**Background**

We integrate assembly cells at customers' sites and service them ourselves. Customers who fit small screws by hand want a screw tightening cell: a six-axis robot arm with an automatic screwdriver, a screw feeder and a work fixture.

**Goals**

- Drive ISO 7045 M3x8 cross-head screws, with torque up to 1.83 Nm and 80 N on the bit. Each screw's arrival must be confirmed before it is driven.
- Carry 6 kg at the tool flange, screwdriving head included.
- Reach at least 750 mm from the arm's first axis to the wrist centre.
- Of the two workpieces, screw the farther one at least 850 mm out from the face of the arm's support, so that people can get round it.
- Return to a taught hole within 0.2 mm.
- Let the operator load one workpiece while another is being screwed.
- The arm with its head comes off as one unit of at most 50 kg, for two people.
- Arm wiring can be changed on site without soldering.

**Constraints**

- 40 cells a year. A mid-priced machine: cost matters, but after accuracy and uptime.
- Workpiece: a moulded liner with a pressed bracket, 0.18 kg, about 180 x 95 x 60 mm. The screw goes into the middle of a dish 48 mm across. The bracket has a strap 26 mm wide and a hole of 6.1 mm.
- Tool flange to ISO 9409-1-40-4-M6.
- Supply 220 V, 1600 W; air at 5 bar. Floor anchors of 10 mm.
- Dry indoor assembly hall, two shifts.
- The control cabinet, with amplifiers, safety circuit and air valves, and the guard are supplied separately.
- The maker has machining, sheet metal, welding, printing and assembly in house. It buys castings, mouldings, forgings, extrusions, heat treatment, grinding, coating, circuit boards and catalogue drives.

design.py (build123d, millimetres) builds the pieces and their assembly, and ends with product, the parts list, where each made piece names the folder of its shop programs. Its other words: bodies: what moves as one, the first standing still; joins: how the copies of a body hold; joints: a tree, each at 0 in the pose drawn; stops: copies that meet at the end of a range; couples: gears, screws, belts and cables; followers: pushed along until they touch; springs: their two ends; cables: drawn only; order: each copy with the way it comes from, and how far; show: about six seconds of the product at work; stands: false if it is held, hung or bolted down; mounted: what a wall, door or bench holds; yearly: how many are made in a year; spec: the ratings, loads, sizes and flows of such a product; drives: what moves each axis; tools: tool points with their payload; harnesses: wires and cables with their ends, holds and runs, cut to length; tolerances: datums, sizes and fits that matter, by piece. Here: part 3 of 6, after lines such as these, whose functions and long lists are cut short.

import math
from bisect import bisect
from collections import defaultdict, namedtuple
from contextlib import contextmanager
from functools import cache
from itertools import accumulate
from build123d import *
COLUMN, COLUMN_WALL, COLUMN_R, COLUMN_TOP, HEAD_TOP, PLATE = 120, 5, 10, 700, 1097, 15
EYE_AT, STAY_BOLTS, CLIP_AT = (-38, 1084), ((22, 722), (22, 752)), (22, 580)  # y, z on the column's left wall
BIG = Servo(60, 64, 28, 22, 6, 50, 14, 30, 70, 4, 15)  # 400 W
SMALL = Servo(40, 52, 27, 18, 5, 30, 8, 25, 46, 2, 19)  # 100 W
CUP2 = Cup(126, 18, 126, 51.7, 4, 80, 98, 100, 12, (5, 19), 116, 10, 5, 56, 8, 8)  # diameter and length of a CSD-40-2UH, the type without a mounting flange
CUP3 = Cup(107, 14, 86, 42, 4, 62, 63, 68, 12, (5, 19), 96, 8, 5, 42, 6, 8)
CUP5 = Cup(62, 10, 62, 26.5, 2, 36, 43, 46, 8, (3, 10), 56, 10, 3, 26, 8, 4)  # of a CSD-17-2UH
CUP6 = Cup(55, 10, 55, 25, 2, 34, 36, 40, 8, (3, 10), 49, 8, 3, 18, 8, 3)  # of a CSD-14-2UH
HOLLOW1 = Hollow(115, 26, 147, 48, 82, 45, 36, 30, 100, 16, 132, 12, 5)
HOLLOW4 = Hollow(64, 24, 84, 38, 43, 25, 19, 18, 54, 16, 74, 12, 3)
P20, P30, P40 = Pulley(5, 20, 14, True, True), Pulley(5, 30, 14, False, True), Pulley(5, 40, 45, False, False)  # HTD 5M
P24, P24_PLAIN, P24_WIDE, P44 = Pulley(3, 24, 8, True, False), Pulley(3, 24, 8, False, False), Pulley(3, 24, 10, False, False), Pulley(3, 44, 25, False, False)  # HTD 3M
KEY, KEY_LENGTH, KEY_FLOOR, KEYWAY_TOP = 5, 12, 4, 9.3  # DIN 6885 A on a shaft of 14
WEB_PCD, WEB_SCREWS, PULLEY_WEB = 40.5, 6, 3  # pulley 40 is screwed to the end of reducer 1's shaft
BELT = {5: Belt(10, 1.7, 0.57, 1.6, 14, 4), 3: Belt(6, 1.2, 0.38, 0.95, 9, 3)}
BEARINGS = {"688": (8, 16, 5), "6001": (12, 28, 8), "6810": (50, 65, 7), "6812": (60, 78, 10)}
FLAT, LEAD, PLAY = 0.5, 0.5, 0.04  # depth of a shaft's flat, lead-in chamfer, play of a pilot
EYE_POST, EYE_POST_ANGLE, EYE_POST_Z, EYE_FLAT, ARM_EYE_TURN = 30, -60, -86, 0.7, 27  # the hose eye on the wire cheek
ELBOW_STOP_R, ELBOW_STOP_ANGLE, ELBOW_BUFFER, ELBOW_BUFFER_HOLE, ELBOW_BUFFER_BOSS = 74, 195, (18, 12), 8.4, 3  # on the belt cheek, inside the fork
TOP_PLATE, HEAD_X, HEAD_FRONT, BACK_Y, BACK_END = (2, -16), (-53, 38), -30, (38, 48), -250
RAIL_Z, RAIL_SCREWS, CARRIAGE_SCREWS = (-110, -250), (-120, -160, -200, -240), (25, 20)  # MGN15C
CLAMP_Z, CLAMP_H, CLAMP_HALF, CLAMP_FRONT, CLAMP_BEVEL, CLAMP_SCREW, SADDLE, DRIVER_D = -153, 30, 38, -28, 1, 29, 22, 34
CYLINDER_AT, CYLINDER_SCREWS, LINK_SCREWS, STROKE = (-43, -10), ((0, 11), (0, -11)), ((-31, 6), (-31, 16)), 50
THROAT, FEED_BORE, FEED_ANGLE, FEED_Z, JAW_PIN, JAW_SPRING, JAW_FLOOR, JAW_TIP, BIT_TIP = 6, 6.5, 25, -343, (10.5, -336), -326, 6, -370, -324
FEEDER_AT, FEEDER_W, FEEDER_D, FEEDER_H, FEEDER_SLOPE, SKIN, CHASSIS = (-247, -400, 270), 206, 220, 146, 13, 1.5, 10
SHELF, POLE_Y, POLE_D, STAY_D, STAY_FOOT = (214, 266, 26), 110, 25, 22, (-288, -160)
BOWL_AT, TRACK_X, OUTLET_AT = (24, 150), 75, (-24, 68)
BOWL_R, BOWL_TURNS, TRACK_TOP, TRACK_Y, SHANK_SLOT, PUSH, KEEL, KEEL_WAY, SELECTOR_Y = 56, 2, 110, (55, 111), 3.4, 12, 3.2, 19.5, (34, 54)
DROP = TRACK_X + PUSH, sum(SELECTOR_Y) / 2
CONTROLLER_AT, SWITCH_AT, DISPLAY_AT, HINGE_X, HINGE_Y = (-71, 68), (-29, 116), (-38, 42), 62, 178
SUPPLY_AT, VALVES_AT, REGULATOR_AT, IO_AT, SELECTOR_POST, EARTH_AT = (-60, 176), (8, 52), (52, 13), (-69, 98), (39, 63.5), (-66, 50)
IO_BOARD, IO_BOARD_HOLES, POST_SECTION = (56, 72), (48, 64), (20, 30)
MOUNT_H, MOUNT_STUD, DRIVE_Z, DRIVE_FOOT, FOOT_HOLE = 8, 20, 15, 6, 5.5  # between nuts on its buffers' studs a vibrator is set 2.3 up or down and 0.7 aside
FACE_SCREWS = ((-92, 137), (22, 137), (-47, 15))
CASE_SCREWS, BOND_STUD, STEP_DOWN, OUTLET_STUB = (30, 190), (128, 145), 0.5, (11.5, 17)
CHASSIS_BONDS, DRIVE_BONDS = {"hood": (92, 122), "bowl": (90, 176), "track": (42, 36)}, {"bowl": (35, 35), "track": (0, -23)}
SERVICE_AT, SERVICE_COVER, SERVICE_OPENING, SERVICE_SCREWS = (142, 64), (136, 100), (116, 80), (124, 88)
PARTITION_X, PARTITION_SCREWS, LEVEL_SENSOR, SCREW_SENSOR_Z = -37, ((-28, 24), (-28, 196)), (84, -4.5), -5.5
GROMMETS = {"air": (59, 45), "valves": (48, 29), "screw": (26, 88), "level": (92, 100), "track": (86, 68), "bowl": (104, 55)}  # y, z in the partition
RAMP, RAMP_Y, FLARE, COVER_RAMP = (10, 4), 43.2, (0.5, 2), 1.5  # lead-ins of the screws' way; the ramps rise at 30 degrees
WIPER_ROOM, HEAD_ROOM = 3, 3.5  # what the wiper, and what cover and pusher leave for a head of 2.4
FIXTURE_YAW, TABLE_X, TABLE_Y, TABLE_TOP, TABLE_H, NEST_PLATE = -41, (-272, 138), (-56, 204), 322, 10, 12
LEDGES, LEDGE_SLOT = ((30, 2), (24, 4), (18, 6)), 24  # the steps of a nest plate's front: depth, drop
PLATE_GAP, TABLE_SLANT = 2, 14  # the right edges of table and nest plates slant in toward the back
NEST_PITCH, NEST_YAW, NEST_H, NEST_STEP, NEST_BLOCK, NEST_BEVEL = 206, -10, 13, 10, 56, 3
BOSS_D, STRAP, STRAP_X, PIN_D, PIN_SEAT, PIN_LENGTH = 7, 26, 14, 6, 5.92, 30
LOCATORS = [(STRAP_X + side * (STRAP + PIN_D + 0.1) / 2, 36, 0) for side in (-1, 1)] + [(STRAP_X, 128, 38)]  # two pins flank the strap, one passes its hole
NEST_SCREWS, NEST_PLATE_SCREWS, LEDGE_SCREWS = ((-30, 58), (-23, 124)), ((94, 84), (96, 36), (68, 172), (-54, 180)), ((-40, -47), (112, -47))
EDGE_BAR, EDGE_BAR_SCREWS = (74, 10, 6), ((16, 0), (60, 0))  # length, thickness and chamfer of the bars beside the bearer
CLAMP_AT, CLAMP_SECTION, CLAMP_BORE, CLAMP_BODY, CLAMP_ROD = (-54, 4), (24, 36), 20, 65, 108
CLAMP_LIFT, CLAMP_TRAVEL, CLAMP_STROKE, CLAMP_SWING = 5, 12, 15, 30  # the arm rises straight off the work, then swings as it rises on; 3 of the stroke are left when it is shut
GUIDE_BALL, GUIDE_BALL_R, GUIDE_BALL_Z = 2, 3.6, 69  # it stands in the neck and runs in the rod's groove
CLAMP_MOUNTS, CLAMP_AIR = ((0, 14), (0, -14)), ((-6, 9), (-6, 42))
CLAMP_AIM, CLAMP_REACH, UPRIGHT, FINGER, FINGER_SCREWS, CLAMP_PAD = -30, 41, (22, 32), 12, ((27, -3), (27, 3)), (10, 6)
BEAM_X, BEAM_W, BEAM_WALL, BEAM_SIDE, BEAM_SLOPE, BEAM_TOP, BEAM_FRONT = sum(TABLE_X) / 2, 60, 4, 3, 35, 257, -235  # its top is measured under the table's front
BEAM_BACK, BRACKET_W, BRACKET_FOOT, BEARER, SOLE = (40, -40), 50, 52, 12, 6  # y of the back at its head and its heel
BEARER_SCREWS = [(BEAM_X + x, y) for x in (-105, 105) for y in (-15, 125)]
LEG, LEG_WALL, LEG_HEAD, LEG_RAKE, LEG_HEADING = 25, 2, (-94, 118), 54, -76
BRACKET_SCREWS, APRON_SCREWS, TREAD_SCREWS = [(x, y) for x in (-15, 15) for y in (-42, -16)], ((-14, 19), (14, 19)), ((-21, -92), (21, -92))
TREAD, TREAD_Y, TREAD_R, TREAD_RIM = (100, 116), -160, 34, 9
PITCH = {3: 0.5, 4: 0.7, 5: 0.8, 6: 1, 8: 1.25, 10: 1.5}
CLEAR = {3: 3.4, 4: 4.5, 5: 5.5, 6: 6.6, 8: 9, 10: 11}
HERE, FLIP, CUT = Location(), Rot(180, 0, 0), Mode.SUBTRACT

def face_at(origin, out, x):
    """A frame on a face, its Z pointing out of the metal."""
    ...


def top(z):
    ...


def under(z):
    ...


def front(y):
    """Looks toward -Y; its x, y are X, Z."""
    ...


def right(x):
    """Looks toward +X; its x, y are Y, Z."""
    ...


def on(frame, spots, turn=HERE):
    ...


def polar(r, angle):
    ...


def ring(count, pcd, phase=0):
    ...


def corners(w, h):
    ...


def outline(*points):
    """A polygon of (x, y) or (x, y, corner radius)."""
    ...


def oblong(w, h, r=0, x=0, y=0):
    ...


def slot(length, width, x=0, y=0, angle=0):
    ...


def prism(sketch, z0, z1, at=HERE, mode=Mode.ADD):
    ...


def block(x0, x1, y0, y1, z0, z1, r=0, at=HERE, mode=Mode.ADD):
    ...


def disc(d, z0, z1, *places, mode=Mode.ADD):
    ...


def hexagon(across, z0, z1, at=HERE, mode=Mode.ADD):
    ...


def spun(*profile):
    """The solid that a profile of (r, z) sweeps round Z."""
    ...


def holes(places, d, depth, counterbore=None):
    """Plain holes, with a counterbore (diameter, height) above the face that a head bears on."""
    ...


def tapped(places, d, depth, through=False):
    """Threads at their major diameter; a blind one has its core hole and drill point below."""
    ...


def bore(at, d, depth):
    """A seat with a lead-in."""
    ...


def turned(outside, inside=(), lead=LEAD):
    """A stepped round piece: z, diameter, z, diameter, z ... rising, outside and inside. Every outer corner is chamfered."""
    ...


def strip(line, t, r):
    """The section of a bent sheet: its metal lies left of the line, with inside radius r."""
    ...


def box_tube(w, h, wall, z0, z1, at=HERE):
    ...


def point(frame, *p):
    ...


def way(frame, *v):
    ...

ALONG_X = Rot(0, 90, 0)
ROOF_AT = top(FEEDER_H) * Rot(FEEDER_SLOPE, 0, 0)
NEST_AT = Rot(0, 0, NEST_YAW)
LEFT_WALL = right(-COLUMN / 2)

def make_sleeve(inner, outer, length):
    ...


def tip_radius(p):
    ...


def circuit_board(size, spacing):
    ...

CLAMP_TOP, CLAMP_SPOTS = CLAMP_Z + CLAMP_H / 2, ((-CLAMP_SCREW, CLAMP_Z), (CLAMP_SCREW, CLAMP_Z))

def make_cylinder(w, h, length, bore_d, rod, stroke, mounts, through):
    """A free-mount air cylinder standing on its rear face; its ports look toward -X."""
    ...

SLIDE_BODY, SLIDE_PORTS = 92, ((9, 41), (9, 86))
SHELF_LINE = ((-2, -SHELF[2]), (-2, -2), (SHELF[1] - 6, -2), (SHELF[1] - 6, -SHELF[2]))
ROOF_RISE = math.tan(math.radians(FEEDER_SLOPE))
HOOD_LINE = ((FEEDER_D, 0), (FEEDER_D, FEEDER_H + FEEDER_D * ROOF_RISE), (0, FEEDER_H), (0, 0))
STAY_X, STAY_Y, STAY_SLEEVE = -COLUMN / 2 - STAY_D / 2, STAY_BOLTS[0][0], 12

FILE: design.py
STAY_PATH, STAY_BEND = ((STAY_X, STAY_Y, STAY_BOLTS[1][1] + 14), (STAY_X, STAY_Y, STAY_BOLTS[0][1] - 48), (*STAY_FOOT, FEEDER_AT[2] + 55), (*STAY_FOOT, FEEDER_AT[2])), 55
HINGE_SCREWS = [(side * HINGE_X + x, HINGE_Y + 9) for side in (-1, 1) for x in (-10, 10)]
LID_SPOTS = [(x, y - 18) for x, y in HINGE_SCREWS]
FEEDER_HALF = FEEDER_W / 2 - SKIN
GLANDS, SIGNAL_AT, FUSE_AT = ((62, 40), (110, 135)), (160, 135), (192, 135)  # y, z on the left side
DRIVE_SCREWS, VIBRATOR_SCREWS, SUPPLY_SCREWS, VALVE_SCREWS = ring(3, 100), corners(28, 44), ((0, -35), (0, 35)), ((0, -25), (0, 25))
REGULATOR_SCREWS, BOWL_Z, POST_H = ((-17, 0), (17, 0)), 69, TRACK_TOP - CHASSIS - 20

DRIVE_H, VIBRATOR_H = BOWL_Z - DRIVE_Z, TRACK_TOP - CHASSIS - 15 - DRIVE_Z
VIBRATOR_AT, TRACK_SCREWS, SELECTOR_SCREWS, PUSH_SCREWS = (TRACK_X, 76), ((6.5, 62), (6.5, 90)), ((0, -8), (0, 8)), ((33, 49.5), (47, 49.5))
SENSOR_LENGTH = {4: 22, 5: 36}


def make_shelf():
    with BuildPart() as part:
        prism(strip(SHELF_LINE, 2, 2), -SHELF[0] / 2, SHELF[0] / 2, right(0))
        holes(on(Pos(0, FEEDER_D / 2), corners(184, 196)), CLEAR[5], 2)
        holes(on(Pos(*SELECTOR_POST), SELECTOR_SCREWS), 9, 2)
    return part.part


def make_pole():
    with BuildPart() as part:
        add(make_sleeve(POLE_D - 4, POLE_D, FEEDER_AT[2] - 6))
    return part.part


def make_pole_foot():
    with BuildPart() as part:
        turned((0, POLE_D + 5, 20), lead=1)
        holes([top(20)], POLE_D - 0.5, 16)
    return part.part


def make_stay_plug():
    with BuildPart() as part:
        turned((-6, STAY_D - 3.9, 0, STAY_D, 3))
    return part.part


def make_stay():
    with BuildPart() as part:
        with BuildLine() as path:
            FilletPolyline(*STAY_PATH, radius=STAY_BEND)
        with BuildSketch(Plane(STAY_PATH[0])):
            Circle(STAY_D / 2)
            Circle(STAY_D / 2 - 2, mode=CUT)
        sweep(path=path.wire())
        disc(STAY_SLEEVE + 0.2, -STAY_D - 1, 1, *on(LEFT_WALL, STAY_BOLTS), mode=CUT)
    return part.part


def make_stay_sleeve():  # keeps the screw from crushing the tube
    with BuildPart() as part:
        turned((0, STAY_SLEEVE + 0.1, STAY_D + 1), (0, CLEAR[6], STAY_D + 1))
    return part.part


def make_feeder_chassis():
    with BuildPart() as part:
        block(-FEEDER_HALF + 0.05, FEEDER_HALF - 0.05, SKIN + 0.5, FEEDER_D - SKIN - 0.5, 0, CHASSIS)
        tapped(on(Pos(0, FEEDER_D / 2, CHASSIS), corners(184, 196)), 5, CHASSIS, True)
        for at, spots in ((BOWL_AT, DRIVE_SCREWS), (VIBRATOR_AT, VIBRATOR_SCREWS), (VALVES_AT, VALVE_SCREWS), (SUPPLY_AT, SUPPLY_SCREWS), (REGULATOR_AT, REGULATOR_SCREWS), ((0, 0), (EARTH_AT, *CHASSIS_BONDS.values(), *PARTITION_SCREWS))):
            tapped(on(Pos(*at, CHASSIS), spots), 4, CHASSIS, True)
        holes(on(Pos(*SELECTOR_POST, CHASSIS), SELECTOR_SCREWS), CLEAR[4], CHASSIS)
        tapped(on(Pos(*IO_AT, CHASSIS), corners(*IO_BOARD_HOLES)), 3, CHASSIS, True)
        for side in (1, -1):
            tapped([face_at((side * (FEEDER_HALF - 0.05), y, CHASSIS / 2), (side, 0, 0), (0, 1, 0)) for y in CASE_SCREWS], 4, 8)
    return part.part


def make_feeder_hood():
    """The roof is open under the lid over bowl, track and selector, and shut over the electrics."""
    with BuildPart() as part:
        prism(strip(HOOD_LINE, SKIN, 2), -FEEDER_HALF, FEEDER_HALF, right(0))
        prism(oblong(35, 104, 1, *CONTROLLER_AT), -SKIN, 0, front(0), CUT)
        prism(oblong(13, 19.2, 0, *SWITCH_AT), -SKIN, 0, front(0), CUT)
        holes([front(0) * Pos(*OUTLET_AT)], 14.8, SKIN)  # for a weld nut DIN 929 M12
        prism(oblong(104, 52, 1, *DISPLAY_AT), -SKIN - 1, 1, ROOF_AT, CUT)
        prism(outline((-32, 82, 5), (28, 82, 3), (28, 10, 5), (94, 10, 5), (94, HINGE_Y - 5, 5), (-32, HINGE_Y - 5, 5)), -SKIN - 1, 1, ROOF_AT, CUT)
        holes(on(ROOF_AT, HINGE_SCREWS), CLEAR[3], SKIN)
        holes(on(front(0), FACE_SCREWS), 4.2, SKIN)
    return part.part


PARTITION_LINE = ((PARTITION_X, 200), (PARTITION_X, CHASSIS), (PARTITION_X + 14, CHASSIS))


def make_partition():  # keeps screws and fingers from the electrics
    eaves, wall = lambda y: (y, FEEDER_H - 3 + y * ROOF_RISE), right(PARTITION_X + SKIN)
    with BuildPart() as part:
        prism(strip(PARTITION_LINE, SKIN, 1.5), 2.5 - FEEDER_D, -2.5, front(0))
        prism(outline((0, 106), (24, 106), (24, 124), (76, 136), eaves(76), eaves(FEEDER_D), (FEEDER_D, 210), (0, 210)), -SKIN, 0, wall, CUT)
        holes(on(top(CHASSIS + SKIN), PARTITION_SCREWS), CLEAR[4], SKIN)
        holes(on(wall, GROMMETS.values()), 8.5, SKIN)
    return part.part


def make_grommet():
    with BuildPart() as part:
        turned((-3, 8.52, 0, 11, 1.5), (-3, 6, 1.5))
    return part.part


def make_rubber_mount():
    with BuildPart() as part:
        turned((-8, 4, 0, 20, MOUNT_H, 4, MOUNT_H + MOUNT_STUD), lead=0.3)
    return part.part


def make_levelling_nut():
    with BuildPart() as part:
        disc(10, 0, 1)
        hexagon(7, 1, 4.65)
        disc(4, 0, 4.65, mode=CUT)
    return part.part


def make_sensor(d):
    """A threaded barrel whose face is z = 0."""
    with BuildPart() as part:
        disc(d, 0, SENSOR_LENGTH[d])
    return part.part


def feeder_side(spots, d):
    with BuildPart() as part:
        prism(outline(HOOD_LINE[0], (*HOOD_LINE[1], 2 + SKIN), (*HOOD_LINE[2], 2 + SKIN), HOOD_LINE[3]), 0, SKIN)
        holes(on(top(SKIN), [(y, CHASSIS / 2) for y in CASE_SCREWS]), CLEAR[4], SKIN)
        holes(on(top(SKIN), spots), d, SKIN)
    return part.part


def make_feeder_left_side():
    with BuildPart() as part:
        add(feeder_side([*GLANDS, SIGNAL_AT, FUSE_AT], 12.2))
        prism(oblong(*SERVICE_OPENING, 14, *SERVICE_AT), 0, SKIN, mode=CUT)
        holes(on(Pos(*SERVICE_AT, SKIN), corners(*SERVICE_SCREWS)), 4.2, SKIN)
    return part.part


def make_service_cover():  # opens on the feeder's board, supply and plugs
    with BuildPart() as part:
        prism(oblong(*SERVICE_COVER, 6), 0, SKIN)
        holes(on(top(SKIN), corners(*SERVICE_SCREWS)), CLEAR[3], SKIN)
    return part.part


def make_clinch_nut():
    with BuildPart() as part:
        add(spun((1.5, -0.9), (2.1, -0.9), (2.1, 0), (3.15, 0), (3.15, 1.5), (1.5, 1.5)))
    return part.part


def make_nut(d):
    across, height = {3: (5.5, 2.4), 4: (7, 3.2), 5: (8, 2.5), 12: (18, 6)}[d]
    with BuildPart() as part:
        hexagon(across, 0, height)
        disc(d, 0, height, mode=CUT)
    return part.part


def make_fuse_holder():
    with BuildPart() as part:
        add(make_panel_fitting(0, 12))
        disc(10, -26, -8)
    return part.part


def make_feeder_right_side():
    return feeder_side([BOND_STUD], CLEAR[4])


def make_lid_insert():
    with BuildPart() as part:
        disc(4, -4, 0)
        holes([HERE], 3, 4)
    return part.part


def make_feeder_lid():
    w = FEEDER_W / 2
    with BuildPart() as part:
        prism(outline((-w, 78, 2), (24, 78, 2), (24, 3, 2), (w, 3, 2), (w, HINGE_Y - 0.5), (-w, HINGE_Y - 0.5)), 0, 4)
        holes(on(top(4), LID_SPOTS), 3.9, 4)
    return part.part


def make_lid_strip():
    with BuildPart() as part:
        block(-FEEDER_W / 2, FEEDER_W / 2, HINGE_Y + 0.5, FEEDER_D + 1, 0, 4, 2)
        holes(on(top(4), HINGE_SCREWS), CLEAR[3], 4)
    return part.part


def make_hinge_leaf(fixed):
    """The pin lies on X; the leaves lie 2.5 below it."""
    side = 1 if fixed else -1
    with BuildPart() as part:
        block(-17, 17, side * 2.8, side * 15, -2.5, -1, 1)
        for x0, x1 in ((-17, -6), (6, 17)) if fixed else ((-5.9, 5.9),):
            disc(4.8, x0, x1, ALONG_X)
            block(x0, x1, side * 1.3, side * 3, -2.5, -1)
        disc(2 if fixed else 2.1, -6, 6, ALONG_X, mode=Mode.ADD if fixed else CUT)
        holes(on(top(-1), [(-10, side * 9), (10, side * 9)]), CLEAR[3], 1.5)
    return part.part


def make_text_panel():
    with BuildPart() as part:
        prism(oblong(118, 66, 4), 0, 6)
        chamfer(part.edges().group_by(Axis.Z)[-1], 2)
        prism(oblong(104, 52, 1), -24, 0)
        prism(oblong(70, 34, 1, -6), 5, 6, mode=CUT)
        disc(6, 6, 6.8, *on(HERE, [(42, y) for y in (-12, 0, 12)]))
    return part.part


def make_vibration_controller():
    with BuildPart() as part:
        prism(oblong(39, 108, 1.5), 0, 8)
        prism(oblong(35, 104, 1), -38, 0)
        prism(oblong(33, 54, 2, 0, 22), 8, 8.6)
        prism(oblong(27, 10, 0.5, 0, 35), 8, 8.6, mode=CUT)
        disc(4.5, 8.6, 10, *on(HERE, [(9, 15), (9, 7), (-9, 15), (-9, 7)]))
        holes(on(top(8), [(-15, 51.5), (15, 51.5), (-15, -10), (15, -10), (0, -15)]), 3, 1)
    return part.part


def make_rocker_switch():
    with BuildPart() as part:
        prism(oblong(21, 15), 0, 2)
        prism(oblong(19, 12.7), -11, 0)
        prism(outline((-8.3, 2), (8.3, 2), (8.3, 5), (-8.3, 3)), -5, 5, front(0))
        for x in (-3.5, 3.5):
            prism(oblong(0.8, 4.8, x=x), -17.1, -11)
    return part.part


def make_panel_fitting(hole, length=22, inside=8):
    with BuildPart() as part:
        disc(12, -inside, 0)
        hexagon(15, 0, 3.5)
        turned((3.5, 12, 5.5, 16, length), lead=2)
        if hole:
            disc(hole, -inside, length, mode=CUT)
    return part.part


def make_panel_nut():
    with BuildPart() as part:
        hexagon(15, 0, 3)
        disc(12, 0, 3, mode=CUT)
    return part.part


def make_weld_nut():
    with BuildPart() as part:
        hexagon(19, 0, 8.6)
        disc(14.7, -1.4, 0)
        disc(12, -1.4, 8.6, mode=CUT)
    return part.part


def make_outlet_elbow():
    """Screwed into the hood's weld nut, its stub slides over the drop tube; the lock nut outside holds it where it is turned to."""
    seat, stub = OUTLET_STUB
    with BuildPart() as part:
        disc(12, -stub, 5)
        with BuildLine() as path:
            FilletPolyline((0, 0, 5), (0, 0, 27), (0, -34, 27), radius=20)
        for d, mode in ((12, Mode.ADD), (FEED_BORE, CUT)):
            with BuildSketch(Plane.XY.offset(5)):
                Circle(d / 2)
            sweep(path=path.wire(), mode=mode)
        disc(FEED_BORE, -seat, 5, mode=CUT)
        bore(under(-stub), 8.1, stub - seat)
    return part.part


def make_bowl_drive():
    with BuildPart() as part:
        turned((0, 110, DRIVE_FOOT, 88, DRIVE_H), lead=1)
        holes(on(top(DRIVE_FOOT), DRIVE_SCREWS), FOOT_HOLE, DRIVE_FOOT)
        holes([Pos(*DRIVE_BONDS["bowl"], DRIVE_FOOT)], 4, DRIVE_FOOT)
        holes([top(DRIVE_H)], 6, 14)
    return part.part


def make_bowl():
    """Screws climb the ledge at 2.6 degrees; its narrow end carries only those that lie lengthwise, and they drop shank first into the spout's slot.
    Any that doesn't hang is turned off the thin inner rail by the slanted wiper. A polyurethane coat gives them grip"""
    x, rise = TRACK_X - BOWL_AT[0], TRACK_TOP + 2 * STEP_DOWN - CHASSIS - BOWL_Z
    pitch = (rise - 2.4) / BOWL_TURNS
    with BuildPart() as spout:
        block(x - 2.9, x + 6, -38, 0.5, rise - 13, rise)
        disc(2 * BOWL_R - 3, rise - 13, rise - 4, mode=CUT)  # the turn below passes under the rails
    with BuildPart() as part:
        add(spun((3.3, 0), (BOWL_R, 0), (BOWL_R, rise + 8), (BOWL_R - 2, rise + 8), (BOWL_R - 2, 3), (44, 3), (9, 8), (3.3, 8)))
        for half in range(2 * BOWL_TURNS):
            start = top(2.5 + half * pitch / 2) * Rot(0, 0, 180 * half)
            sweep(start * (Plane.XZ * oblong(8, 2, 0, BOWL_R - 5, -1)), start * Edge.make_helix(pitch, pitch / 2, 50, lefthand=True), is_frenet=True)
        disc(88, rise - 8, rise + 1, Pos(6.5, 0), mode=CUT)  # the ledge runs out at 3.5 wide
        add(spout.part)
        block(x - 3.5, x + 3.5, -39, -1, rise, rise + WIPER_ROOM, mode=CUT)
        block(x - SHANK_SLOT / 2, x + SHANK_SLOT / 2, -39, -1, rise - 10, rise + 1, mode=CUT)
        prism(outline((x + 3.5, -7), (x - 6, -19), (x - 4.5, -20.5), (x + 3.5, -10)), rise + WIPER_ROOM, rise + 8)
    return part.part


def make_track_vibrator():
    y, height = VIBRATOR_AT[1], VIBRATOR_H
    with BuildPart() as part:
        prism(oblong(40, 56, 5), 0, DRIVE_FOOT)
        prism(oblong(20, 34, 2), DRIVE_FOOT, height - 10)
        prism(oblong(20, 36, 2), height - 10, height)
        holes(on(top(DRIVE_FOOT), VIBRATOR_SCREWS), FOOT_HOLE, DRIVE_FOOT)
        holes([Pos(*DRIVE_BONDS["track"], DRIVE_FOOT)], 4, DRIVE_FOOT)
        holes(on(Pos(0, -y, height), TRACK_SCREWS), 3, 9)
    return part.part


def ramp(at):
    prism(slot(*RAMP), 0, 1, at, CUT)
    extrude(at * slot(*RAMP), -1, taper=60, mode=CUT)


def lead_in(mouth):
    """Where screws enter a slot toward -Y, it is flared, and its ledges start with a ramp."""
    half, (wider, length) = SHANK_SLOT / 2, FLARE
    prism(outline((-half, -length), (half, -length), (half + wider, 0), (-half - wider, 0)), -10, 1, mouth, CUT)
    ramp(mouth * Pos(0, 1))


def make_track(stock=0):  # the screws hang by their heads in its slot, and step down at each hand-over
    with BuildPart() as part:
        block(-10, 10, *TRACK_Y, -15, STEP_DOWN + stock)
        block(-SHANK_SLOT / 2, SHANK_SLOT / 2, *TRACK_Y, STEP_DOWN - 10, 1, mode=CUT)
        lead_in(Pos(0, TRACK_Y[1], STEP_DOWN))
        holes(on(top(1), TRACK_SCREWS), CLEAR[3], 16)
        holes([right(10) * Pos(*LEVEL_SENSOR)], 4.5, 20)  # the level sensor sees the shanks through it
    return part.part


def make_track_cover():  # lies over the heads, so that no screw climbs or leaves the track; a ramp leads them under it
    start, mouth = TRACK_Y
    with BuildPart() as part:
        block(-3, 10, start, mouth, HEAD_ROOM, HEAD_ROOM + 3)
        block(3.3, 10, start, mouth - 8, 0, HEAD_ROOM)
        prism(outline((mouth, HEAD_ROOM), (mouth, HEAD_ROOM + COVER_RAMP), (mouth - COVER_RAMP / math.tan(math.radians(30)), HEAD_ROOM)), -3, 10, right(0), CUT)
        holes(on(HERE, TRACK_SCREWS, FLIP), CLEAR[3], HEAD_ROOM + 3)
    return part.part


def make_selector_post():
    with BuildPart() as part:
        prism(oblong(*POST_SECTION), 0, POST_H)
        tapped(on(top(POST_H), SELECTOR_SCREWS) + on(HERE, SELECTOR_SCREWS, FLIP), 4, 11.5)
    return part.part


def make_selector_body(stock=0):  # one screw is pushed along the slot to the drop hole; the arm lies on the post and carries the level sensor
    (y0, y1), (x0, x1), tip, arm = SELECTOR_Y, (SELECTOR_POST[0] + side * POST_SECTION[0] / 2 for side in (-1, 1)), DROP[0] + 10, LEVEL_SENSOR[0] + 6
    with BuildPart() as part:
        prism(outline((x0, y0), (tip, y0), (tip, y1), (x1, y1, 6), (x1, arm), (x0, arm)), -20, stock)
        block(DROP[0] - 6, tip, DROP[1] + 3.4, y1, 0, 5)
        prism(slot(16, SHANK_SLOT, TRACK_X, DROP[1] + 6.3, 90), -10, 1, mode=CUT)
        block(TRACK_X - KEEL_WAY, DROP[0], DROP[1] - SHANK_SLOT / 2, DROP[1] + SHANK_SLOT / 2, -10, 1, 1.5, mode=CUT)
        lead_in(Pos(TRACK_X, y1))
        ramp(Pos(TRACK_X, RAMP_Y))  # lifts a head that dips as it crosses the slot
        tapped([front(y0) * Pos(TRACK_X, SCREW_SENSOR_Z)], 4, 9, True)
        holes([Pos(*DROP, -13) * FLIP], FEED_BORE, 13 + stock, (8, 7))
        holes(on(Pos(*SELECTOR_POST, -10), SELECTOR_SCREWS), CLEAR[4], 10, (7.5, 11))
        tapped(on(top(1), PUSH_SCREWS), 3, 9)
        tapped([front(y0) * Pos(DROP[0], -6)], 5, 10, True)
        tapped([right(x1) * Pos(*LEVEL_SENSOR)], 5, 10, True)
        holes([right(x0) * Pos(*LEVEL_SENSOR) * FLIP], CLEAR[5], 10)
    return part.part


PUSH_AT = Pos(TRACK_X - 60, DROP[1], TRACK_TOP + 5) * ALONG_X


def make_selector_cylinder():
    with BuildPart() as part:
        add(make_cylinder(10, 17, 38, 6, 4, PUSH, [(0, 30)], False))
        holes([PUSH_AT.inverse() * place for place in on(top(TRACK_TOP + 10), PUSH_SCREWS)], CLEAR[3], 10)
    return part.part


def make_selector_pusher(stock=0):  # pushed home, its roof, its keel in the slot and the body's wall shut the drop hole for the blast
    with BuildPart() as part:
        block(TRACK_X - 17, TRACK_X + 7, DROP[1] - 7, DROP[1] + 3.3, 0, 9)
        block(TRACK_X - 17, TRACK_X - 3.3, DROP[1] - KEEL / 2 - stock, DROP[1] + KEEL / 2 + stock, -9.9, 0)
        prism(slot(14, 6.2, TRACK_X, DROP[1] + 3.9, 90), 0, HEAD_ROOM, mode=CUT)
        prism(outline((-3.1, 3.3 - FLARE[1]), (3.1, 3.3 - FLARE[1]), (3.1 + FLARE[0], 3.3), (-3.1 - FLARE[0], 3.3)), 0, HEAD_ROOM, Pos(TRACK_X, DROP[1]), CUT)
        tapped([right(TRACK_X - 17) * Pos(DROP[1], 4.9) * FLIP], 4, 6.5)
    return part.part


def make_selector_piston():
    with BuildPart() as part:
        disc(5.94, 4, 12)
        disc(4, 12, 48)
    return part.part


DROP_PATH, DROP_BEND = ((*DROP, TRACK_TOP - 13), *((x, y, OUTLET_AT[1]) for x, y in (DROP, (OUTLET_AT[0], DROP[1]), (OUTLET_AT[0], OUTLET_STUB[0])))), 20


def make_drop_tube():
    with BuildPart() as part:
        with BuildLine() as path:
            FilletPolyline(*DROP_PATH, radius=DROP_BEND)
        with BuildSketch(Plane(DROP_PATH[0])):
            Circle(4)
            Circle(FEED_BORE / 2, mode=CUT)
        sweep(path=path.wire())
    return part.part


def make_footed_unit(w, length, h, feet):
    with BuildPart() as part:
        prism(oblong(w, length, 1), 0, h)
        prism(oblong(w - 4, 2 * feet + 9, 2), 0, 3)
        holes(on(top(3), [(0, -feet), (0, feet)]), CLEAR[4], 3)
    return part.part


def make_regulator():
    with BuildPart() as part:
        add(Rot(0, 0, 90) * make_footed_unit(20, 22, 38, REGULATOR_SCREWS[1][0]))
        turned((38, 10, 44, 16, 56), lead=1)
    return part.part


def make_feeder_board():
    return circuit_board(IO_BOARD, IO_BOARD_HOLES)


# ---------------------------------------------------------------- fixture
NESTS = [top(TABLE_TOP + NEST_PLATE) * Pos(-k * NEST_PITCH, 0) for k in (0, 1)]
BEARER_Z, APRON_Y, RISE = TABLE_TOP - TABLE_H - BEARER, TABLE_Y[0] + 3, math.tan(math.radians(BEAM_SLOPE))
SLOPE_AT = Pos(0, APRON_Y, BEAM_TOP) * Rot(BEAM_SLOPE, 0, 0)
BEAM_NOSE, BEAM_HEAD = (BEAM_FRONT, BEAM_TOP + (BEAM_FRONT - APRON_Y) * RISE), (APRON_Y + (BEARER_Z - BEAM_TOP) / RISE, BEARER_Z)
LEG_LENGTH = (BEARER_Z - SOLE) / math.cos(math.radians(LEG_RAKE))
LEG_AT = Pos(*LEG_HEAD, BEARER_Z) * Rot(0, 0, LEG_HEADING) * Rot(0, LEG_RAKE, 0) * top(-LEG_LENGTH)
LEG_FOOT_AT, BEAM_FOOT_AT = Pos(LEG_AT.position.X, LEG_AT.position.Y) * Rot(0, 0, LEG_HEADING + 90) * Pos(-21, 6), Pos(BEAM_X, (BEAM_FRONT + BEAM_BACK[1]) / 2)
BEAM_ANCHORS = corners(96, 180)
EDGE_BARS = [face_at((x, TABLE_Y[0] + EDGE_BAR[1] / 2, TABLE_TOP - TABLE_H), (0, 0, -1), (inward, 0, 0)) for x, inward in zip(TABLE_X, (1, -1))]
DISH_RIM, CORD_POST = NEST_H + 11, 90


def table_outline(x0, y0):
    x1, y1 = TABLE_X[1], TABLE_Y[1]
    return outline((x0, y0, 2), (x1, y0, 2), (x1 - (y1 - y0) * math.tan(math.radians(TABLE_SLANT)), y1, 2), (x0, y1, 2))


def make_table():
    with BuildPart() as part:
        prism(table_outline(TABLE_X[0], TABLE_Y[0]), TABLE_TOP - TABLE_H, TABLE_TOP)
        for nest in NESTS:
            tapped(on(nest * top(-NEST_PLATE), NEST_PLATE_SCREWS + LEDGE_SCREWS), 5, TABLE_H, True)
        tapped(on(top(TABLE_TOP), BEARER_SCREWS), 6, TABLE_H, True)
        tapped([place for bar in EDGE_BARS for place in on(bar, EDGE_BAR_SCREWS)], 3, 5)
    return part.part


def nest_plate_blank():
    with BuildPart() as part:
        prism(table_outline(TABLE_X[1] - NEST_PITCH + PLATE_GAP, TABLE_Y[0] + 1), -NEST_PLATE, 0)
    return part.part


def make_nest_plate():
    """Its front falls in steps to a ledge with two slots."""
    with BuildPart() as part:
        add(nest_plate_blank())
        for depth, drop in LEDGES:
            block(*TABLE_X, TABLE_Y[0], TABLE_Y[0] + depth, -drop, 0, mode=CUT)
        for spot in LEDGE_SCREWS:
            prism(slot(LEDGE_SLOT, CLEAR[5], *spot), -NEST_PLATE, 0, mode=CUT)
        holes(on(HERE, NEST_PLATE_SCREWS), CLEAR[5], NEST_PLATE)
        tapped(on(NEST_AT, NEST_SCREWS), 5, NEST_PLATE, True)
        tapped(on(Pos(*CLAMP_AT), CLAMP_MOUNTS), 4, NEST_PLATE, True)
    return part.part


def saddle_outline():
    return outline((-13, 52, 6), (41, 52, 9), (41, 126, 30), (33, 152, 8), (-5, 152, 8), (-13, 126, 30))


def make_nest():
    """A wide sole under the dish, a lower and narrower step behind it, and on that the saddle."""
    with BuildPart() as part:
        prism(outline((-26, -31, 6), (45, -19, 4), (51, 45, 3), (45, 52, 6), (45, 128, 30), (36, 158, 8), (-33, 158, 8), (-33, 80, 6), (-50, 72, 6), (-50, 36, 6), (-31, 26, 8)), 0, NEST_H)
        prism(outline((41, 45, 8.5), (70, 45), (70, 170), (-70, 170), (-70, 84), (-13, 84, 8.5), (-13, 110), (41, 110)), NEST_STEP, NEST_H, mode=CUT)
        prism(saddle_outline(), NEST_STEP, NEST_BLOCK)
        chamfer(part.edges().group_by(Axis.Z)[-1], NEST_BEVEL)
        holes(on(top(NEST_STEP - 5), NEST_SCREWS), CLEAR[5], NEST_H, (9.5, 8))
        holes([top(NEST_H)], BOSS_D, NEST_H)
        holes([Pos(x, y, NEST_BLOCK) for x, y, _ in LOCATORS], PIN_SEAT, NEST_BLOCK)
    return part.part


def make_locating_pin():
    with BuildPart() as part:
        add(spun((0, 0), (PIN_D / 2 - LEAD, 0), (PIN_D / 2, LEAD), (PIN_D / 2, PIN_LENGTH - 6), (1, PIN_LENGTH), (0, PIN_LENGTH)))
    return part.part


def workpiece_layer(z, t, half):
    """The stepped strap that both layers of the workpiece follow."""
    low, high, wall, knee, heel = NEST_H + z, NEST_BLOCK + z, 51.5 - z, 4 + z, 8 - z
    prism(outline((14, low), (wall, low, heel), (wall, high, knee), (150, high), (150, high + t), (wall - t, high + t, knee + t), (wall - t, low + t, heel - t), (14, low + t)), STRAP_X - half, STRAP_X + half, right(0))


def make_workpiece_liner():
    with BuildPart() as part:
        loft([top(NEST_H + z) * oblong(w, h, 10, -3 - w / 2, 50) for z, w, h in ((0, 38, 26), (14, 42, 30), (28, 52, 36), (40, 56, 32))])
        block(-13.5, 0, 51.5, 80, 0, NEST_BLOCK, mode=CUT)
        workpiece_layer(0, 4, STRAP / 2 + 6)
        disc(52, NEST_H, NEST_H + 4)
        disc(BOSS_D - 0.2, NEST_H - 4, NEST_H)
        disc(PIN_D + 4, 0, NEST_BLOCK, *on(HERE, LOCATORS[:2]), mode=CUT)
        disc(PIN_D + 0.2, 0, PIN_LENGTH, Pos(*LOCATORS[2]), mode=CUT)
        holes([top(NEST_H + 4)], 2.5, 8)
    return part.part


def make_workpiece_bracket():
    z, deck, eye = NEST_H + 4, Pos(STRAP_X, 0, NEST_BLOCK + 6), LOCATORS[2][1]
    with BuildPart() as part:
        workpiece_layer(4, 2, STRAP / 2)
        add(spun((1.7, z), (19, z), (24, z + 5), (24, DISH_RIM), (22.5, DISH_RIM), (18, z + 2), (1.7, z + 2)))
        prism(slot(62, 11, 0, 104, 90), 0, 2, deck)
        disc(9, 2, 6, deck * Pos(0, CORD_POST))
        disc(18, 0, 4, deck * Pos(0, eye))
        holes([deck * Pos(0, eye, 4)], 12, 5)
        holes(on(deck * Pos(0, 88), corners(18, 36)), 4, 2)
        disc(PIN_D + 0.1, 0, PIN_LENGTH, Pos(*LOCATORS[2]), mode=CUT)
    return part.part


CLAMP_FACE, PISTON_Z = front(-CLAMP_SECTION[1] / 2), CLAMP_BODY - CLAMP_TRAVEL - 22


def make_clamp_cylinder():
    """A swing clamp: the ball in its neck steers the rod, which turns in the piston."""
    with BuildPart() as part:
        add(make_cylinder(*CLAMP_SECTION, CLAMP_BODY, CLAMP_BORE, 8, CLAMP_STROKE, CLAMP_MOUNTS, True))
        add(top(CLAMP_BODY) * make_sleeve(8.06, 13, 22))
        with Locations((*polar(GUIDE_BALL_R, CLAMP_AIM), GUIDE_BALL_Z)):
            Sphere(GUIDE_BALL / 2)
        holes(on(CLAMP_FACE, CLAMP_AIR), 5, 4)
        holes([CLAMP_FACE * Pos(-5, 54)], 3.5, 1.5)
        prism(slot(18, 3.5, 6, 34, 90), -1.5, 0, CLAMP_FACE, CUT)
    return part.part


def make_clamp_piston():
    with BuildPart() as part:
        disc(CLAMP_BORE - 0.06, PISTON_Z, PISTON_Z + 8)
        holes([under(PISTON_Z + 2.05)], 6.06, 6, (8.06, 2.05))
    return part.part


def make_clamp_rod():
    """Its groove is straight while the pad leaves the work, and then slants."""
    side, knee, low = polar(GUIDE_BALL_R, CLAMP_SWING / 2)[1], GUIDE_BALL_Z - CLAMP_LIFT, GUIDE_BALL_Z - CLAMP_TRAVEL
    with BuildPart() as part:
        turned((PISTON_Z, 8, PISTON_Z + 2, 6, PISTON_Z + 8.05, 8, CLAMP_ROD))
        holes([top(CLAMP_ROD)], 4, 11)
        with BuildSketch(Plane(Rot(0, 0, CLAMP_SWING / 2) * right(GUIDE_BALL_R - 1.3))):
            SlotCenterPoint((-side, (knee + low + CLAMP_STROKE) / 2), (-side, knee), GUIDE_BALL + 0.06)
            SlotCenterPoint((0, (knee + low) / 2), (-side, knee), GUIDE_BALL + 0.06)
        extrude(amount=3, mode=CUT)
    return part.part


def make_clamp_bridge():
    with BuildPart() as part:
        block(-7, UPRIGHT[1], -FINGER / 2, FINGER / 2, CLAMP_ROD, CLAMP_ROD + 9, 1.5)
        holes([under(CLAMP_ROD)], CLEAR[4], 9)
        holes(on(under(CLAMP_ROD), FINGER_SCREWS), CLEAR[3], 9)
    return part.part


PAD_AT = Pos(CLAMP_REACH, 0, DISH_RIM + CLAMP_PAD[1]) * FLIP


def make_clamp_arm():
    """Upright and finger; the pad under its toe presses on the rim of the workpiece's dish."""
    (back, face), toe, tip = UPRIGHT, PAD_AT.position.Z, CLAMP_REACH + 4
    with BuildPart() as part:
        prism(outline((back, CLAMP_ROD), (back, toe + 14), (tip - 10, toe), (tip, toe), (tip, toe + 9), (face, toe + 22, 4), (face, CLAMP_ROD)), -FINGER / 2, FINGER / 2, front(0))
        tapped(on(top(CLAMP_ROD), FINGER_SCREWS), 3, 8)
        tapped([PAD_AT], 3, 7)
    return part.part


def make_clamp_pad():
    with BuildPart() as part:
        turned((-6, 3, 0, *CLAMP_PAD), lead=0.8)
    return part.part


def make_bearer():
    with BuildPart() as part:
        block(TABLE_X[0] + EDGE_BAR[0] + 0.5, TABLE_X[1] - EDGE_BAR[0] - 0.5, TABLE_Y[0], 150, 0, BEARER, 3)
        for side in (-1, 1):
            block(BEAM_X + side * 42, BEAM_X + side * 92, -30, 90, 0, BEARER, 10, mode=CUT)
        holes(on(top(BEARER), BEARER_SCREWS), CLEAR[6], BEARER)
    return part.part


def make_edge_bar():
    length, t, bevel = EDGE_BAR
    with BuildPart() as part:
        prism(outline((0, 0), (length, 0), (length, BEARER), (bevel, BEARER), (0, BEARER - bevel)), -t / 2, t / 2, front(0))
        holes(on(top(BEARER), EDGE_BAR_SCREWS), CLEAR[3], BEARER)
    return part.part


BEAM_LINE, BEAM_INSIDE = (BEAM_HEAD, BEAM_NOSE, (BEAM_FRONT, PLATE)), BEAM_W - 2 * BEAM_SIDE
BACK_RUN = Vector(0, BEAM_BACK[0] - BEAM_BACK[1], BEARER_Z - PLATE)
BEAM_BACK_AT = face_at((0, sum(BEAM_BACK) / 2, (BEARER_Z + PLATE) / 2), (0, -BACK_RUN.Z, BACK_RUN.Y), (1, 0, 0))


def make_beam():
    """Slope and front of the stand's body, between its two sides."""
    with BuildPart() as part:
        prism(strip(BEAM_LINE, BEAM_WALL, BEAM_WALL), -BEAM_INSIDE / 2, BEAM_INSIDE / 2, right(0))
        tapped(on(SLOPE_AT, [*BRACKET_SCREWS, *TREAD_SCREWS]), 5, BEAM_WALL, True)
    return part.part


def make_beam_side():
    with BuildPart() as part:
        prism(outline(BEAM_HEAD, (*BEAM_NOSE, 2 * BEAM_WALL), (BEAM_FRONT, PLATE), (BEAM_BACK[1], PLATE), (BEAM_BACK[0], BEARER_Z)), 0, BEAM_SIDE)
    return part.part


def make_beam_back():
    with BuildPart() as part:
        prism(oblong(BEAM_INSIDE, round(BACK_RUN.length) - 4), 0, BEAM_SIDE)
    return part.part


def make_beam_foot():
    with BuildPart() as part:
        prism(oblong(128, 216, 8), 0, PLATE)
        holes(on(top(PLATE), BEAM_ANCHORS), CLEAR[10], PLATE)
    return part.part


def make_apron():
    with BuildPart() as part:
        block(-BRACKET_W / 2, BRACKET_W / 2, 7, BEARER_Z - BEAM_TOP, 0, 8)
        tapped(on(top(8), APRON_SCREWS), 6, 8, True)
    return part.part


BRACKET_LINE = (tuple((SLOPE_AT * Pos(0, -BRACKET_FOOT)).position)[1:], (APRON_Y, BEAM_TOP), (APRON_Y, BEARER_Z - 0.5))


def make_table_bracket():
    with BuildPart() as part:
        prism(strip(BRACKET_LINE, 3, 3), -BRACKET_W / 2, BRACKET_W / 2, right(0))
        holes(on(SLOPE_AT * top(3.5), BRACKET_SCREWS), CLEAR[5], 4)
        holes(on(top(BEAM_TOP) * front(TABLE_Y[0]), APRON_SCREWS), CLEAR[6], 3)
    return part.part

def make_bracket_rib():
    y, z, on_foot = TABLE_Y[0], BEAM_TOP + 32, lambda along, high: point(SLOPE_AT, 0, -along, high)[1:]
    with BuildPart() as part:
        prism(outline(on_foot(5, 3), (y, BEAM_TOP + 5), (y, z), (y - 3, z), on_foot(38, 6), on_foot(38, 3)), 0, 3)
    return part.part


def make_rear_leg():
    """It rakes back from the bearer to the floor."""
    with BuildPart() as part:
        box_tube(LEG, LEG, LEG_WALL, -LEG, LEG_LENGTH + LEG)
        for z, side in ((0, -1), (LEG_LENGTH, 1)):
            block(-60, 60, -60, 60, 0, side * 60, at=top(z) * Rot(0, -LEG_RAKE, 0), mode=CUT)
    return part.part


def make_leg_foot():
    with BuildPart() as part:
        prism(oblong(80, 76, 5), 0, SOLE)
    return part.part


def make_tread_plate():
    with BuildPart() as part:
        prism(oblong(*TREAD, TREAD_R, 0, TREAD_Y), 0, 3)
        block(-BEAM_W / 2, BEAM_W / 2, TREAD_Y, TREAD_SCREWS[0][1] + 8, 0, 3, 2)
        holes(on(top(3), TREAD_SCREWS), CLEAR[5], 3)
    return part.part


def make_tread_pad():
    with BuildPart() as part:
        prism(oblong(*TREAD, TREAD_R, 0, TREAD_Y), 0, 4)
    return part.part


def make_tread_rim():
    with BuildPart() as part:
        prism(oblong(*TREAD, TREAD_R, 0, TREAD_Y), 0, 4)
        prism(oblong(*(size - 2 * TREAD_RIM for size in TREAD), TREAD_R - TREAD_RIM, 0, TREAD_Y), 0, 4, mode=CUT)
    return part.part


# ---------------------------------------------------------------- list of pieces
BLUE, NAVY, WHITE, GREEN = "#0b62b5 paint", "#173f8f paint", "#e9e9e6 paint", "#62b82a paint"
CAST, ALU, SHEET_ALU, STEEL, C45, STAINLESS, ACETAL, TOOL_STEEL = "aluminium A356", "aluminium 6061-T6", "aluminium 5052-H32", "mild steel S235", "steel C45", "stainless steel 304", "acetal (POM)", "tool steel O1"
PIECES = {}


def made(material, finish, *names):
    for name in names:
        PIECES[name] = {"folder": name.lower().replace(" ", "_"), "material": material, "finish": finish}


def bought(name, what, finish, grams, material="steel", **more):
    PIECES[name] = {"bought": what, "finish": finish, "grams": grams, "material": material, **more}


def threads(places, d, depth, male=False, pitch=None):
    return [{"male": male, "d": d, "pitch": pitch or PITCH[d], "from": point(p), "to": point(p, 0, 0, -depth)} for p in places]


made(CAST, BLUE, "Base", "Base lid", "Turret", "Upper arm", "Belt cover", "Wire cover", "Elbow housing", "Forearm", "Forearm cover")
made(ALU, BLUE, "Wrist body", "Flange cap")
made(SHEET_ALU, BLUE, "Elbow cover", "Forearm hatch", "Base hatch")
made(SHEET_ALU, "black paint", "Rating plate")
made(ALU, "aluminium", "Shoulder cap", "Elbow cap", "Journal", "Roll carrier", "Bend cap", "Wrist journal", "Bearing spacer", "Base motor post", "Roll motor post", "Top plate", "Back plate", "Head gusset",
     "Driver saddle", "Driver clamp", "Rod link", "Nose bar", "Nose plate", "Feeder chassis", "Nest plate", "Clamp bridge", "Clamp arm", "Selector post", "Track cover", "Edge bar", "Table")
made(C45, "blackened steel", "Input shaft", "Bend shaft", "Cross shaft", "Flange shaft", "Tool flange")
made(TOOL_STEEL, "steel", "Jaw", "Track")
made("case-hardening steel 16MnCr5", "steel", "Nose")
made("case-hardening steel 16MnCr5", "blackened steel", "Selector body", "Selector pusher")
made(STEEL, "zinc steel", "Base motor plate", "Arm motor plate", "Roll motor plate", "Wrist motor plate", "Tie bracket", "Base tie bracket", "Roll tie bracket", "Connector plate")
made(STEEL, WHITE, "Foot plate", "Column", "Column top plate", "Shelf")
made(STEEL, BLUE, "Column head", "Head floor plate", "Mounting plate", "Hose duct")
made(STEEL, NAVY, "Pole", "Stay", "Stay sleeve")
made(STEEL, GREEN, "Bearer", "Beam", "Beam side", "Beam back", "Beam foot", "Apron", "Table bracket", "Bracket rib", "Rear leg", "Leg foot", "Tread plate")
made(STAINLESS, "stainless steel", "Feeder hood", "Feeder left side", "Feeder right side", "Drop tube", "Partition", "Service cover")
made(ACETAL, "black plastic", "Feed pipe")
made(ACETAL, "white plastic", "Nest", "Base cable tube", "Roll cable tube")
made("acrylic", "clear", "Feeder lid", "Lid strip")
made("PA12", "dark grey plastic", "Bowl")
made("rubber", "#3d4f55 rubber", "Tread pad")
made("rubber", "black rubber", "Tread rim")
made("FR4", "green plastic", "Battery board", "Feeder board")

for size, m, what, masses in (("Large", BIG, "AC servo motor 400 W 200 V 1.27 Nm 2.1 A, 60 flange, 24 V brake, multi-turn encoder", (790, 260, 340, 70)),
                              ("Small", SMALL, "AC servo motor 100 W 200 V 0.32 Nm 1.1 A, 40 flange, 24 V brake, multi-turn encoder", (310, 90, 190, 40))):
    for kind, finish, grams in zip(("stator", "rotor", "brake", "encoder", "motor socket"), ("black paint", "steel", "dark grey paint", "red plastic", "black plastic"), (*masses, 6)):
        bought(f"{size} {kind}", what, finish, grams)
for joint, c, what, masses in (("Shoulder", CUP2, "CSD-40-120-2UH", (1550, 1000, 800)), ("Elbow", CUP3, "CSG-25-100-2UH", (900, 450, 150)),
                               ("Bend", CUP5, "CSD-17-100-2UH", (250, 130, 80)), ("Flange", CUP6, "CSD-14-80-2UH", (220, 100, 30))):
    what = f"strain wave reducer {what} with crossed roller bearing and lip seal"
    bought(f"{joint} circular spline", what, "#1a8fd0 paint" if c is CUP6 else "steel", masses[0], threads=threads(on(HERE, ring(c.count, c.pcd, 22.5 * (c is CUP3))), 5, c.flange_h) if c.screw == 5 else [])
    bought(f"{joint} flexspline", what, "steel", masses[1], threads=threads(on(under(-c.length), ring(c.out_count, c.out_pcd)), c.out_screw, 0.35 * c.length))
    bought(f"{joint} wave generator", what, "steel", masses[2])
for joint, h, what, masses in (("Base", HOLLOW1, "SHG-32-100-2UH", (1600, 2200, 700)), ("Roll", HOLLOW4, "SHG-17-50-2UH", (360, 490, 150))):
    what = f"hollow strain wave reducer {what} with crossed roller bearing and lip seals"
    bought(f"{joint} circular spline", what, "steel", masses[0], threads=threads(on(HERE, ring(h.count, h.pcd), FLIP), h.screw, 14))
    bought(f"{joint} flexspline", what, "steel", masses[1])
    bought(f"{joint} wave generator", what, "steel", masses[2], threads=threads(on(under(-h.tail), ring(WEB_SCREWS, WEB_PCD)), 3, 8) if h is HOLLOW1 else [])
PULLEYS = {P20: "Pulley 20", P30: "Pulley 30", P40: "Pulley 40", P24: "Pulley 24", P24_PLAIN: "Cross pulley", P24_WIDE: "Bend pulley", P44: "Pulley 44"}
for p, name in PULLEYS.items():
    bought(name, f"timing pulley HTD {p.pitch}M, {p.teeth} teeth, bore {p.bore}" + ", flanged" * p.flanged + ", keyway" * p.keyed + ", six bolt holes" * (p is P40), "aluminium", round(0.0085 * BELT[p.pitch].pulley * (tip_radius(p) ** 2 - p.bore ** 2 / 4)), "aluminium",
           threads=[] if p is P40 else threads([ALONG_X * top(tip_radius(p))], BELT[p.pitch].screw, tip_radius(p) - (KEYWAY_TOP if p.keyed else p.bore / 2)))
bought("Key", "parallel key DIN 6885 A 5x5x12", "steel", 2.1)
bought("Spacer ring 12", "precision spacer ring 12 x 16 x 2", "steel", 1.4)
bought("Spacer ring 8", "precision spacer ring 8 x 10 x 3", "steel", 0.7)
bought("Shaft washer M5", "washer ISO 7093 M5", "zinc steel", 1.5)
bought("Shaft washer M4", "washer ISO 7093 M4", "zinc steel", 0.8)
bought("Stop buffer", "urethane buffer on a steel sleeve, 18 x 10 x 14", "black rubber", 9, "rubber")
bought("Elbow buffer", "urethane buffer 18 x 12 on a steel core of 14, tapped M8", "black rubber", 12, threads=threads([top(ELBOW_BUFFER[1])], 8, ELBOW_BUFFER[1]))
for size, (d, _, _) in BEARINGS.items():
    for kind in ("inner", "outer"):
        PIECES[f"Bearing {size} {kind} ring"] = {"bought": f"BEARING {size}" if d < 20 else f"ball bearing {size}-2RS", "finish": "steel", "material": "steel"}
for name in ("Driving bevel gear", "Driven bevel gear"):
    bought(name, f"hardened mitre gear, module 1, 20 teeth, {name.split()[0].lower()}", "blackened steel", 15, threads=threads([top(16) * ALONG_X * top(8)], 3, 4))
bought("Power socket", "circular panel socket, shell 23, 37 pins, 250 V 7 A", "black plastic", 40, "PA6-GF30")
bought("Encoder socket", "screened circular panel socket, shell 18, 32 pins", "aluminium", 32, "aluminium")
bought("Board pillar", "hexagon pillar M3x8 male-female", "brass", 2, "brass", threads=threads([HERE], 3, 5, True) + threads([top(8)], 3, 6))
bought("Air port", "bulkhead air port M10, plugged", BLUE, 14, "brass", threads=threads([HERE], 10, 7, True))
bought("Small port", "bulkhead air port M8, plugged", BLUE, 7, "brass", threads=threads([HERE], 8, 7, True))
bought("Lug washer", "washer ISO 7093 M6", BLUE, 3)
bought("Anchor screw", "round-head floor anchor screw 10 x 80", "zinc steel", 15)
bought("Bowl washer", "washer ISO 7093 M6", "zinc steel", 3)
bought("Earth lock washer", "serrated lock washer DIN 6798 A 4.3", "zinc steel", 0.14)
bought("Stay plug", "ribbed tube plug 22", "#173f8f plastic", 2, "LDPE")
bought("Column plug", "ribbed tube plug 120 x 120", "#0b62b5 plastic", 50, "LDPE")
bought("Hose eye", "hose clamp eye M8, 17 bore", BLUE, 28, threads=threads([HERE], 8, 8, True))
bought("Eye post", "hexagon pillar M8x30 male-female", BLUE, 33, threads=threads([HERE], 8, 12, True) + threads([top(EYE_POST)], 8, 16))
bought("Hose clip", "hose clip block, 10 bore", "#173f8f plastic", 9, "PP")
for name, d in (("Cord clip", 6.3), ("Feeder hose clip", 10), ("Head clip", 10.5)):
    bought(name, f"adhesive cable clip, {d} bore", "black plastic", 1, "PA6")
bought("Rail", "linear guide MGN15C, rail 140", "steel", 148)
bought("Carriage", "linear guide MGN15C, rail 140", "steel", 59, threads=threads(on(front(SADDLE) * Pos(0, CLAMP_Z), corners(*CARRIAGE_SCREWS)), 3, 5))
bought("Slide cylinder", "air cylinder, bore 16, stroke 50", "aluminium", 100, "aluminium", threads=threads(on(HERE, CYLINDER_SCREWS, FLIP), 4, 10) + threads(on(right(-9), SLIDE_PORTS, FLIP), 5, 5))
SLIDE_ROD = TOP_PLATE[1] - CLAMP_TOP - 8
bought("Slide piston", "air cylinder, bore 16, stroke 50", "chrome", 40, threads=threads([top(SLIDE_ROD)], 4, 11))
SWING_CLAMP = f"swing clamp air cylinder, bore {CLAMP_BORE}, stroke {CLAMP_STROKE}, {CLAMP_SWING} degrees"
bought("Clamp cylinder", SWING_CLAMP, "aluminium", 130, "aluminium", threads=threads(on(CLAMP_FACE, CLAMP_AIR), 5, 4))
bought("Clamp piston", SWING_CLAMP, "aluminium", 6, "aluminium")
bought("Clamp rod", SWING_CLAMP, "blackened steel", 28, threads=threads([top(CLAMP_ROD)], 4, 11))
bought("Clamp pad", "rubber buffer 10 x 6 with stud M3x6", "black rubber", 1.5, threads=threads([HERE], 3, 6, True))
bought("Selector cylinder", "air cylinder, bore 6, stroke 12, spring return", "aluminium", 18, "aluminium")
bought("Selector piston", "air cylinder, bore 6, stroke 12, spring return", "chrome", 5, threads=threads([top(48)], 4, 5, True))
bought("Flow valve", "elbow flow control valve M5, 4 mm tube", "chrome", 7, "brass", threads=threads([HERE], 5, 3.5, True))
bought("Valve elbow", "elbow flow control valve M5, 4 mm tube", "black plastic", 1.5, "PBT")
bought("Push fitting", "push-in fitting M5, 4 mm tube", "black plastic", 3, "brass", threads=threads([HERE], 5, 3.5, True))
bought("Reed switch", "cylinder reed switch 24 V 40 mA", "black plastic", 3, "PBT")
DRIVER = "electric screwdriver 60 W 32 V, brushless motor, planetary gear and clutch, 0.3 to 1.83 Nm"
for name, finish, grams, material in (("Driver shell", "#6a6fb0 plastic", 110, "ABS"), ("Driver motor", "steel", 298, "steel"), ("Driver panel", "white plastic", 2, "ABS"),
                                      ("Driver ring", "#ecd84a plastic", 8, "ABS"), ("Torque nut", "black plastic", 47, "steel"), ("Driver spindle", "blackened steel", 45, "steel")):
    bought(name, DRIVER, finish, grams, material)
bought("Bit", "cross bit PH1, hexagon 6.35, 3 x 78", "steel", 8)
bought("Jaw spring", "compression spring 0.5 x 4 x 10 free", "steel", 0.2, "spring steel")
bought("Guide bush", "sintered bronze bush 3 x 5 x 6", "brass", 0.6, "bronze")
bought("Nose screw", "knurled thumb screw DIN 464 M3x16", "stainless steel", 4, threads=threads([HERE], 3, 16, True))
bought("Hose union", "push-in union 10, bore 6.5", "white plastic", 8, "PBT")
bought("Ring sensor", "inductive ring sensor head, 10 bore, with lead", "black plastic", 14, "PBT")
AMPLIFIER = "ring sensor amplifier M8, 24 V PNP, with angled plug"
bought("Sensor amplifier", AMPLIFIER, "chrome", 14, "brass", threads=threads([HERE], 8, 16, True))
bought("Sensor plug", AMPLIFIER, "black plastic", 1, "PBT")
bought("Screw sensor", "inductive sensor M4, 24 V PNP", "stainless steel", 3, threads=threads([FLIP], 4, SENSOR_LENGTH[4], True))
bought("Level sensor", "diffuse light sensor M5, 24 V PNP", "stainless steel", 4, threads=threads([FLIP], 5, SENSOR_LENGTH[5], True))
bought("Regulator", "miniature air regulator 0.2 to 2 bar, set to 0.5", "black plastic", 45, "PBT")
bought("Rubber mount", "rubber buffer 20 x 8 with studs M4x8 and M4x20", "black rubber", 10, threads=threads([HERE], 4, 8, True) + threads([top(MOUNT_H + MOUNT_STUD)], 4, MOUNT_STUD, True))
bought("Levelling nut", "serrated flange nut DIN 6923 M4", "zinc steel", 1.3, threads=threads([FLIP], 4, 4.65))
bought("Weld nut", "hexagon weld nut DIN 929 M12x1.5 A2", "stainless steel", 14, STAINLESS, threads=threads([under(-1.4)], 12, 10, pitch=1.5))
bought("Grommet", "snap bush, 6 bore", "black plastic", 0.3, "PA6")
bought("Locating pin", "locating pin 6 x 30 with a tapered nose", "blackened steel", 6)
bought("Plug washer", "sealing washer 5 x 15", BLUE, 1.5)
bought("Pole foot", "rubber tube ferrule 25", "grey rubber", 9, "rubber")
bought("Fixed leaf", "butt hinge 34 x 30", "stainless steel", 7)
bought("Lid leaf", "butt hinge 34 x 30", "stainless steel", 6)
bought("Text panel", "text panel with PLC 24 V 4 W", "#7f858f plastic", 190, "ABS")
bought("Vibration controller", "two-channel vibration controller 220 V 1.5 A, fused", "#c9c5bb plastic", 260, "ABS")
bought("Outlet elbow", "bulkhead sweep elbow for screw hose 10 x 6.5", "chrome", 40, "brass", threads=threads([top(7)], 12, 7 + OUTLET_STUB[1], True, 1.5))
bought("Air inlet", "bulkhead push-in fitting M12, 4 mm tube", "chrome", 14, "brass", threads=threads([HERE], 12, 8, True, 1.5))
bought("Signal socket", "panel socket M12, 4 pins", "chrome", 14, "brass", threads=threads([HERE], 12, 8, True, 1.5))
bought("Fuse holder", "panel fuse holder 5 x 20 with fuse T 2 A 250 V", "black plastic", 6, "PBT", threads=threads([HERE], 12, 8, True, 1.5))
bought("Panel nut", "lock nut M12x1.5", "chrome", 2, "brass", threads=threads([top(3)], 12, 3, pitch=1.5))
bought("Bowl drive", "vibratory bowl drive 220 V 25 W", "dark grey paint", 2400, threads=threads([top(DRIVE_H)], 6, 14) + threads([Pos(*DRIVE_BONDS["bowl"], DRIVE_FOOT)], 4, DRIVE_FOOT))
bought("Track vibrator", "linear vibrator 220 V 8 W", "dark grey paint", 420,
       threads=threads(on(Pos(0, -VIBRATOR_AT[1], VIBRATOR_H), TRACK_SCREWS), 3, 9) + threads([Pos(*DRIVE_BONDS["track"], DRIVE_FOOT)], 4, DRIVE_FOOT))
bought("Power supply", "power supply 220 V to 24 V 15 W, fused", "aluminium", 130, "aluminium")
bought("Valve block", "block of two solenoid valves 24 V 1 W", "light grey plastic", 120, "aluminium")
bought("Workpiece liner", "customer's moulded liner", "black plastic", 70, "PP", prop=True)
bought("Workpiece bracket", "customer's pressed bracket", "chrome", 110, prop=True)
PIECES.update({"Rocker switch": {"bought": "SWITCH rocker", "finish": "red plastic"}, "Cable gland": {"bought": "GLAND M12"}, "Flange dowel": {"bought": "ISO2338 6x16"},
               "Earth screw": {"bought": "ISO4762 M4x8", "finish": "brass"}, "Bonding screw": {"bought": "ISO4762 M4x6", "finish": "brass"}, "Base dowel": {"bought": "ISO2338 10x24"},
               "Jaw pin": {"bought": "ISO2338 3x24"}, "Set screw M4": {"bought": "ISO4026 M4x4"}, "Set screw M3": {"bought": "ISO4026 M3x4"},
               "Nose dowel": {"bought": "ISO2338 3x10"}, "Lid insert": {"bought": "INSERT M3x4"}, "Nut M4": {"bought": "ISO4032 M4"}, "Nut M5": {"bought": "ISO4035 M5"},
               "Outlet lock nut": {"bought": "ISO4035 M12x1.5", "finish": "chrome"}, "Clinch nut": {"bought": "CLINCH M3"}, "Nut M3": {"bought": "ISO4032 M3"}, "Earth nut": {"bought": "ISO4032 M4", "finish": "brass"}})

# ---------------------------------------------------------------- places, bodies, joins and order, in the sequence of assembly
# Socket screws are of class 12.9. Those of the arm, head and feeder, but for earth screws, go in with medium thread locker, and covers and caps on liquid gasket;
# neither is drawn, nor is the grease of reducers and bevel gears
PLACES, BODIES, JOINS, JOINTS, COUPLES, DRIVES, BELTS, MOTORS, TIES, BONDS = defaultdict(list), defaultdict(list, frame=[]), [], [], [], [], {}, {}, {}, {}
BENCHES = [[]]
UP, DOWN = [0, 0, 1], [0, 0, -1]


def copy(piece, body, place, join=None):
    PLACES[piece].append(place)
    name = f"{piece}-{len(PLACES[piece])}"
    BODIES[body].append(name)
    if join:
        JOINS.append([name, *join])
    return name


def step(names, come, travel=60, sideways=None):
    route = {"path": [[travel * c for c in come], sideways]} if sideways else {"from": come, "travel": travel}
    BENCHES[-1].append({"put": names, **(route if BENCHES[-1] else {})})


def put(piece, body, place, come=(0, 0, 1), travel=60, join=None):
    """One copy in one step; it comes from a direction of its own frame."""
    name = copy(piece, body, place, join)
    step([name], way(place, *come), travel)
    return name


def screws(d, length, body, places, kind="Screw", sideways=None, lift=12):
    piece = f"{kind} M{d}x{length}"
    PIECES[piece] = {"bought": f"{'ISO4762' if kind in ('Screw', 'Painted screw') else 'ISO7380'} M{d}x{length}",
                     **{"Button screw": {"finish": "stainless steel"}, "Painted screw": {"finish": BLUE}}.get(kind, {})}
    names = [copy(piece, body, place) for place in places]
    step(names, way(places[0]), length + lift, sideways)
    return names


def anchors(places, sideways=None):
    names = [copy("Anchor screw", "frame", place) for place in places]  # drawn down to the floor only
    step(names, UP, 70, sideways)
    return names
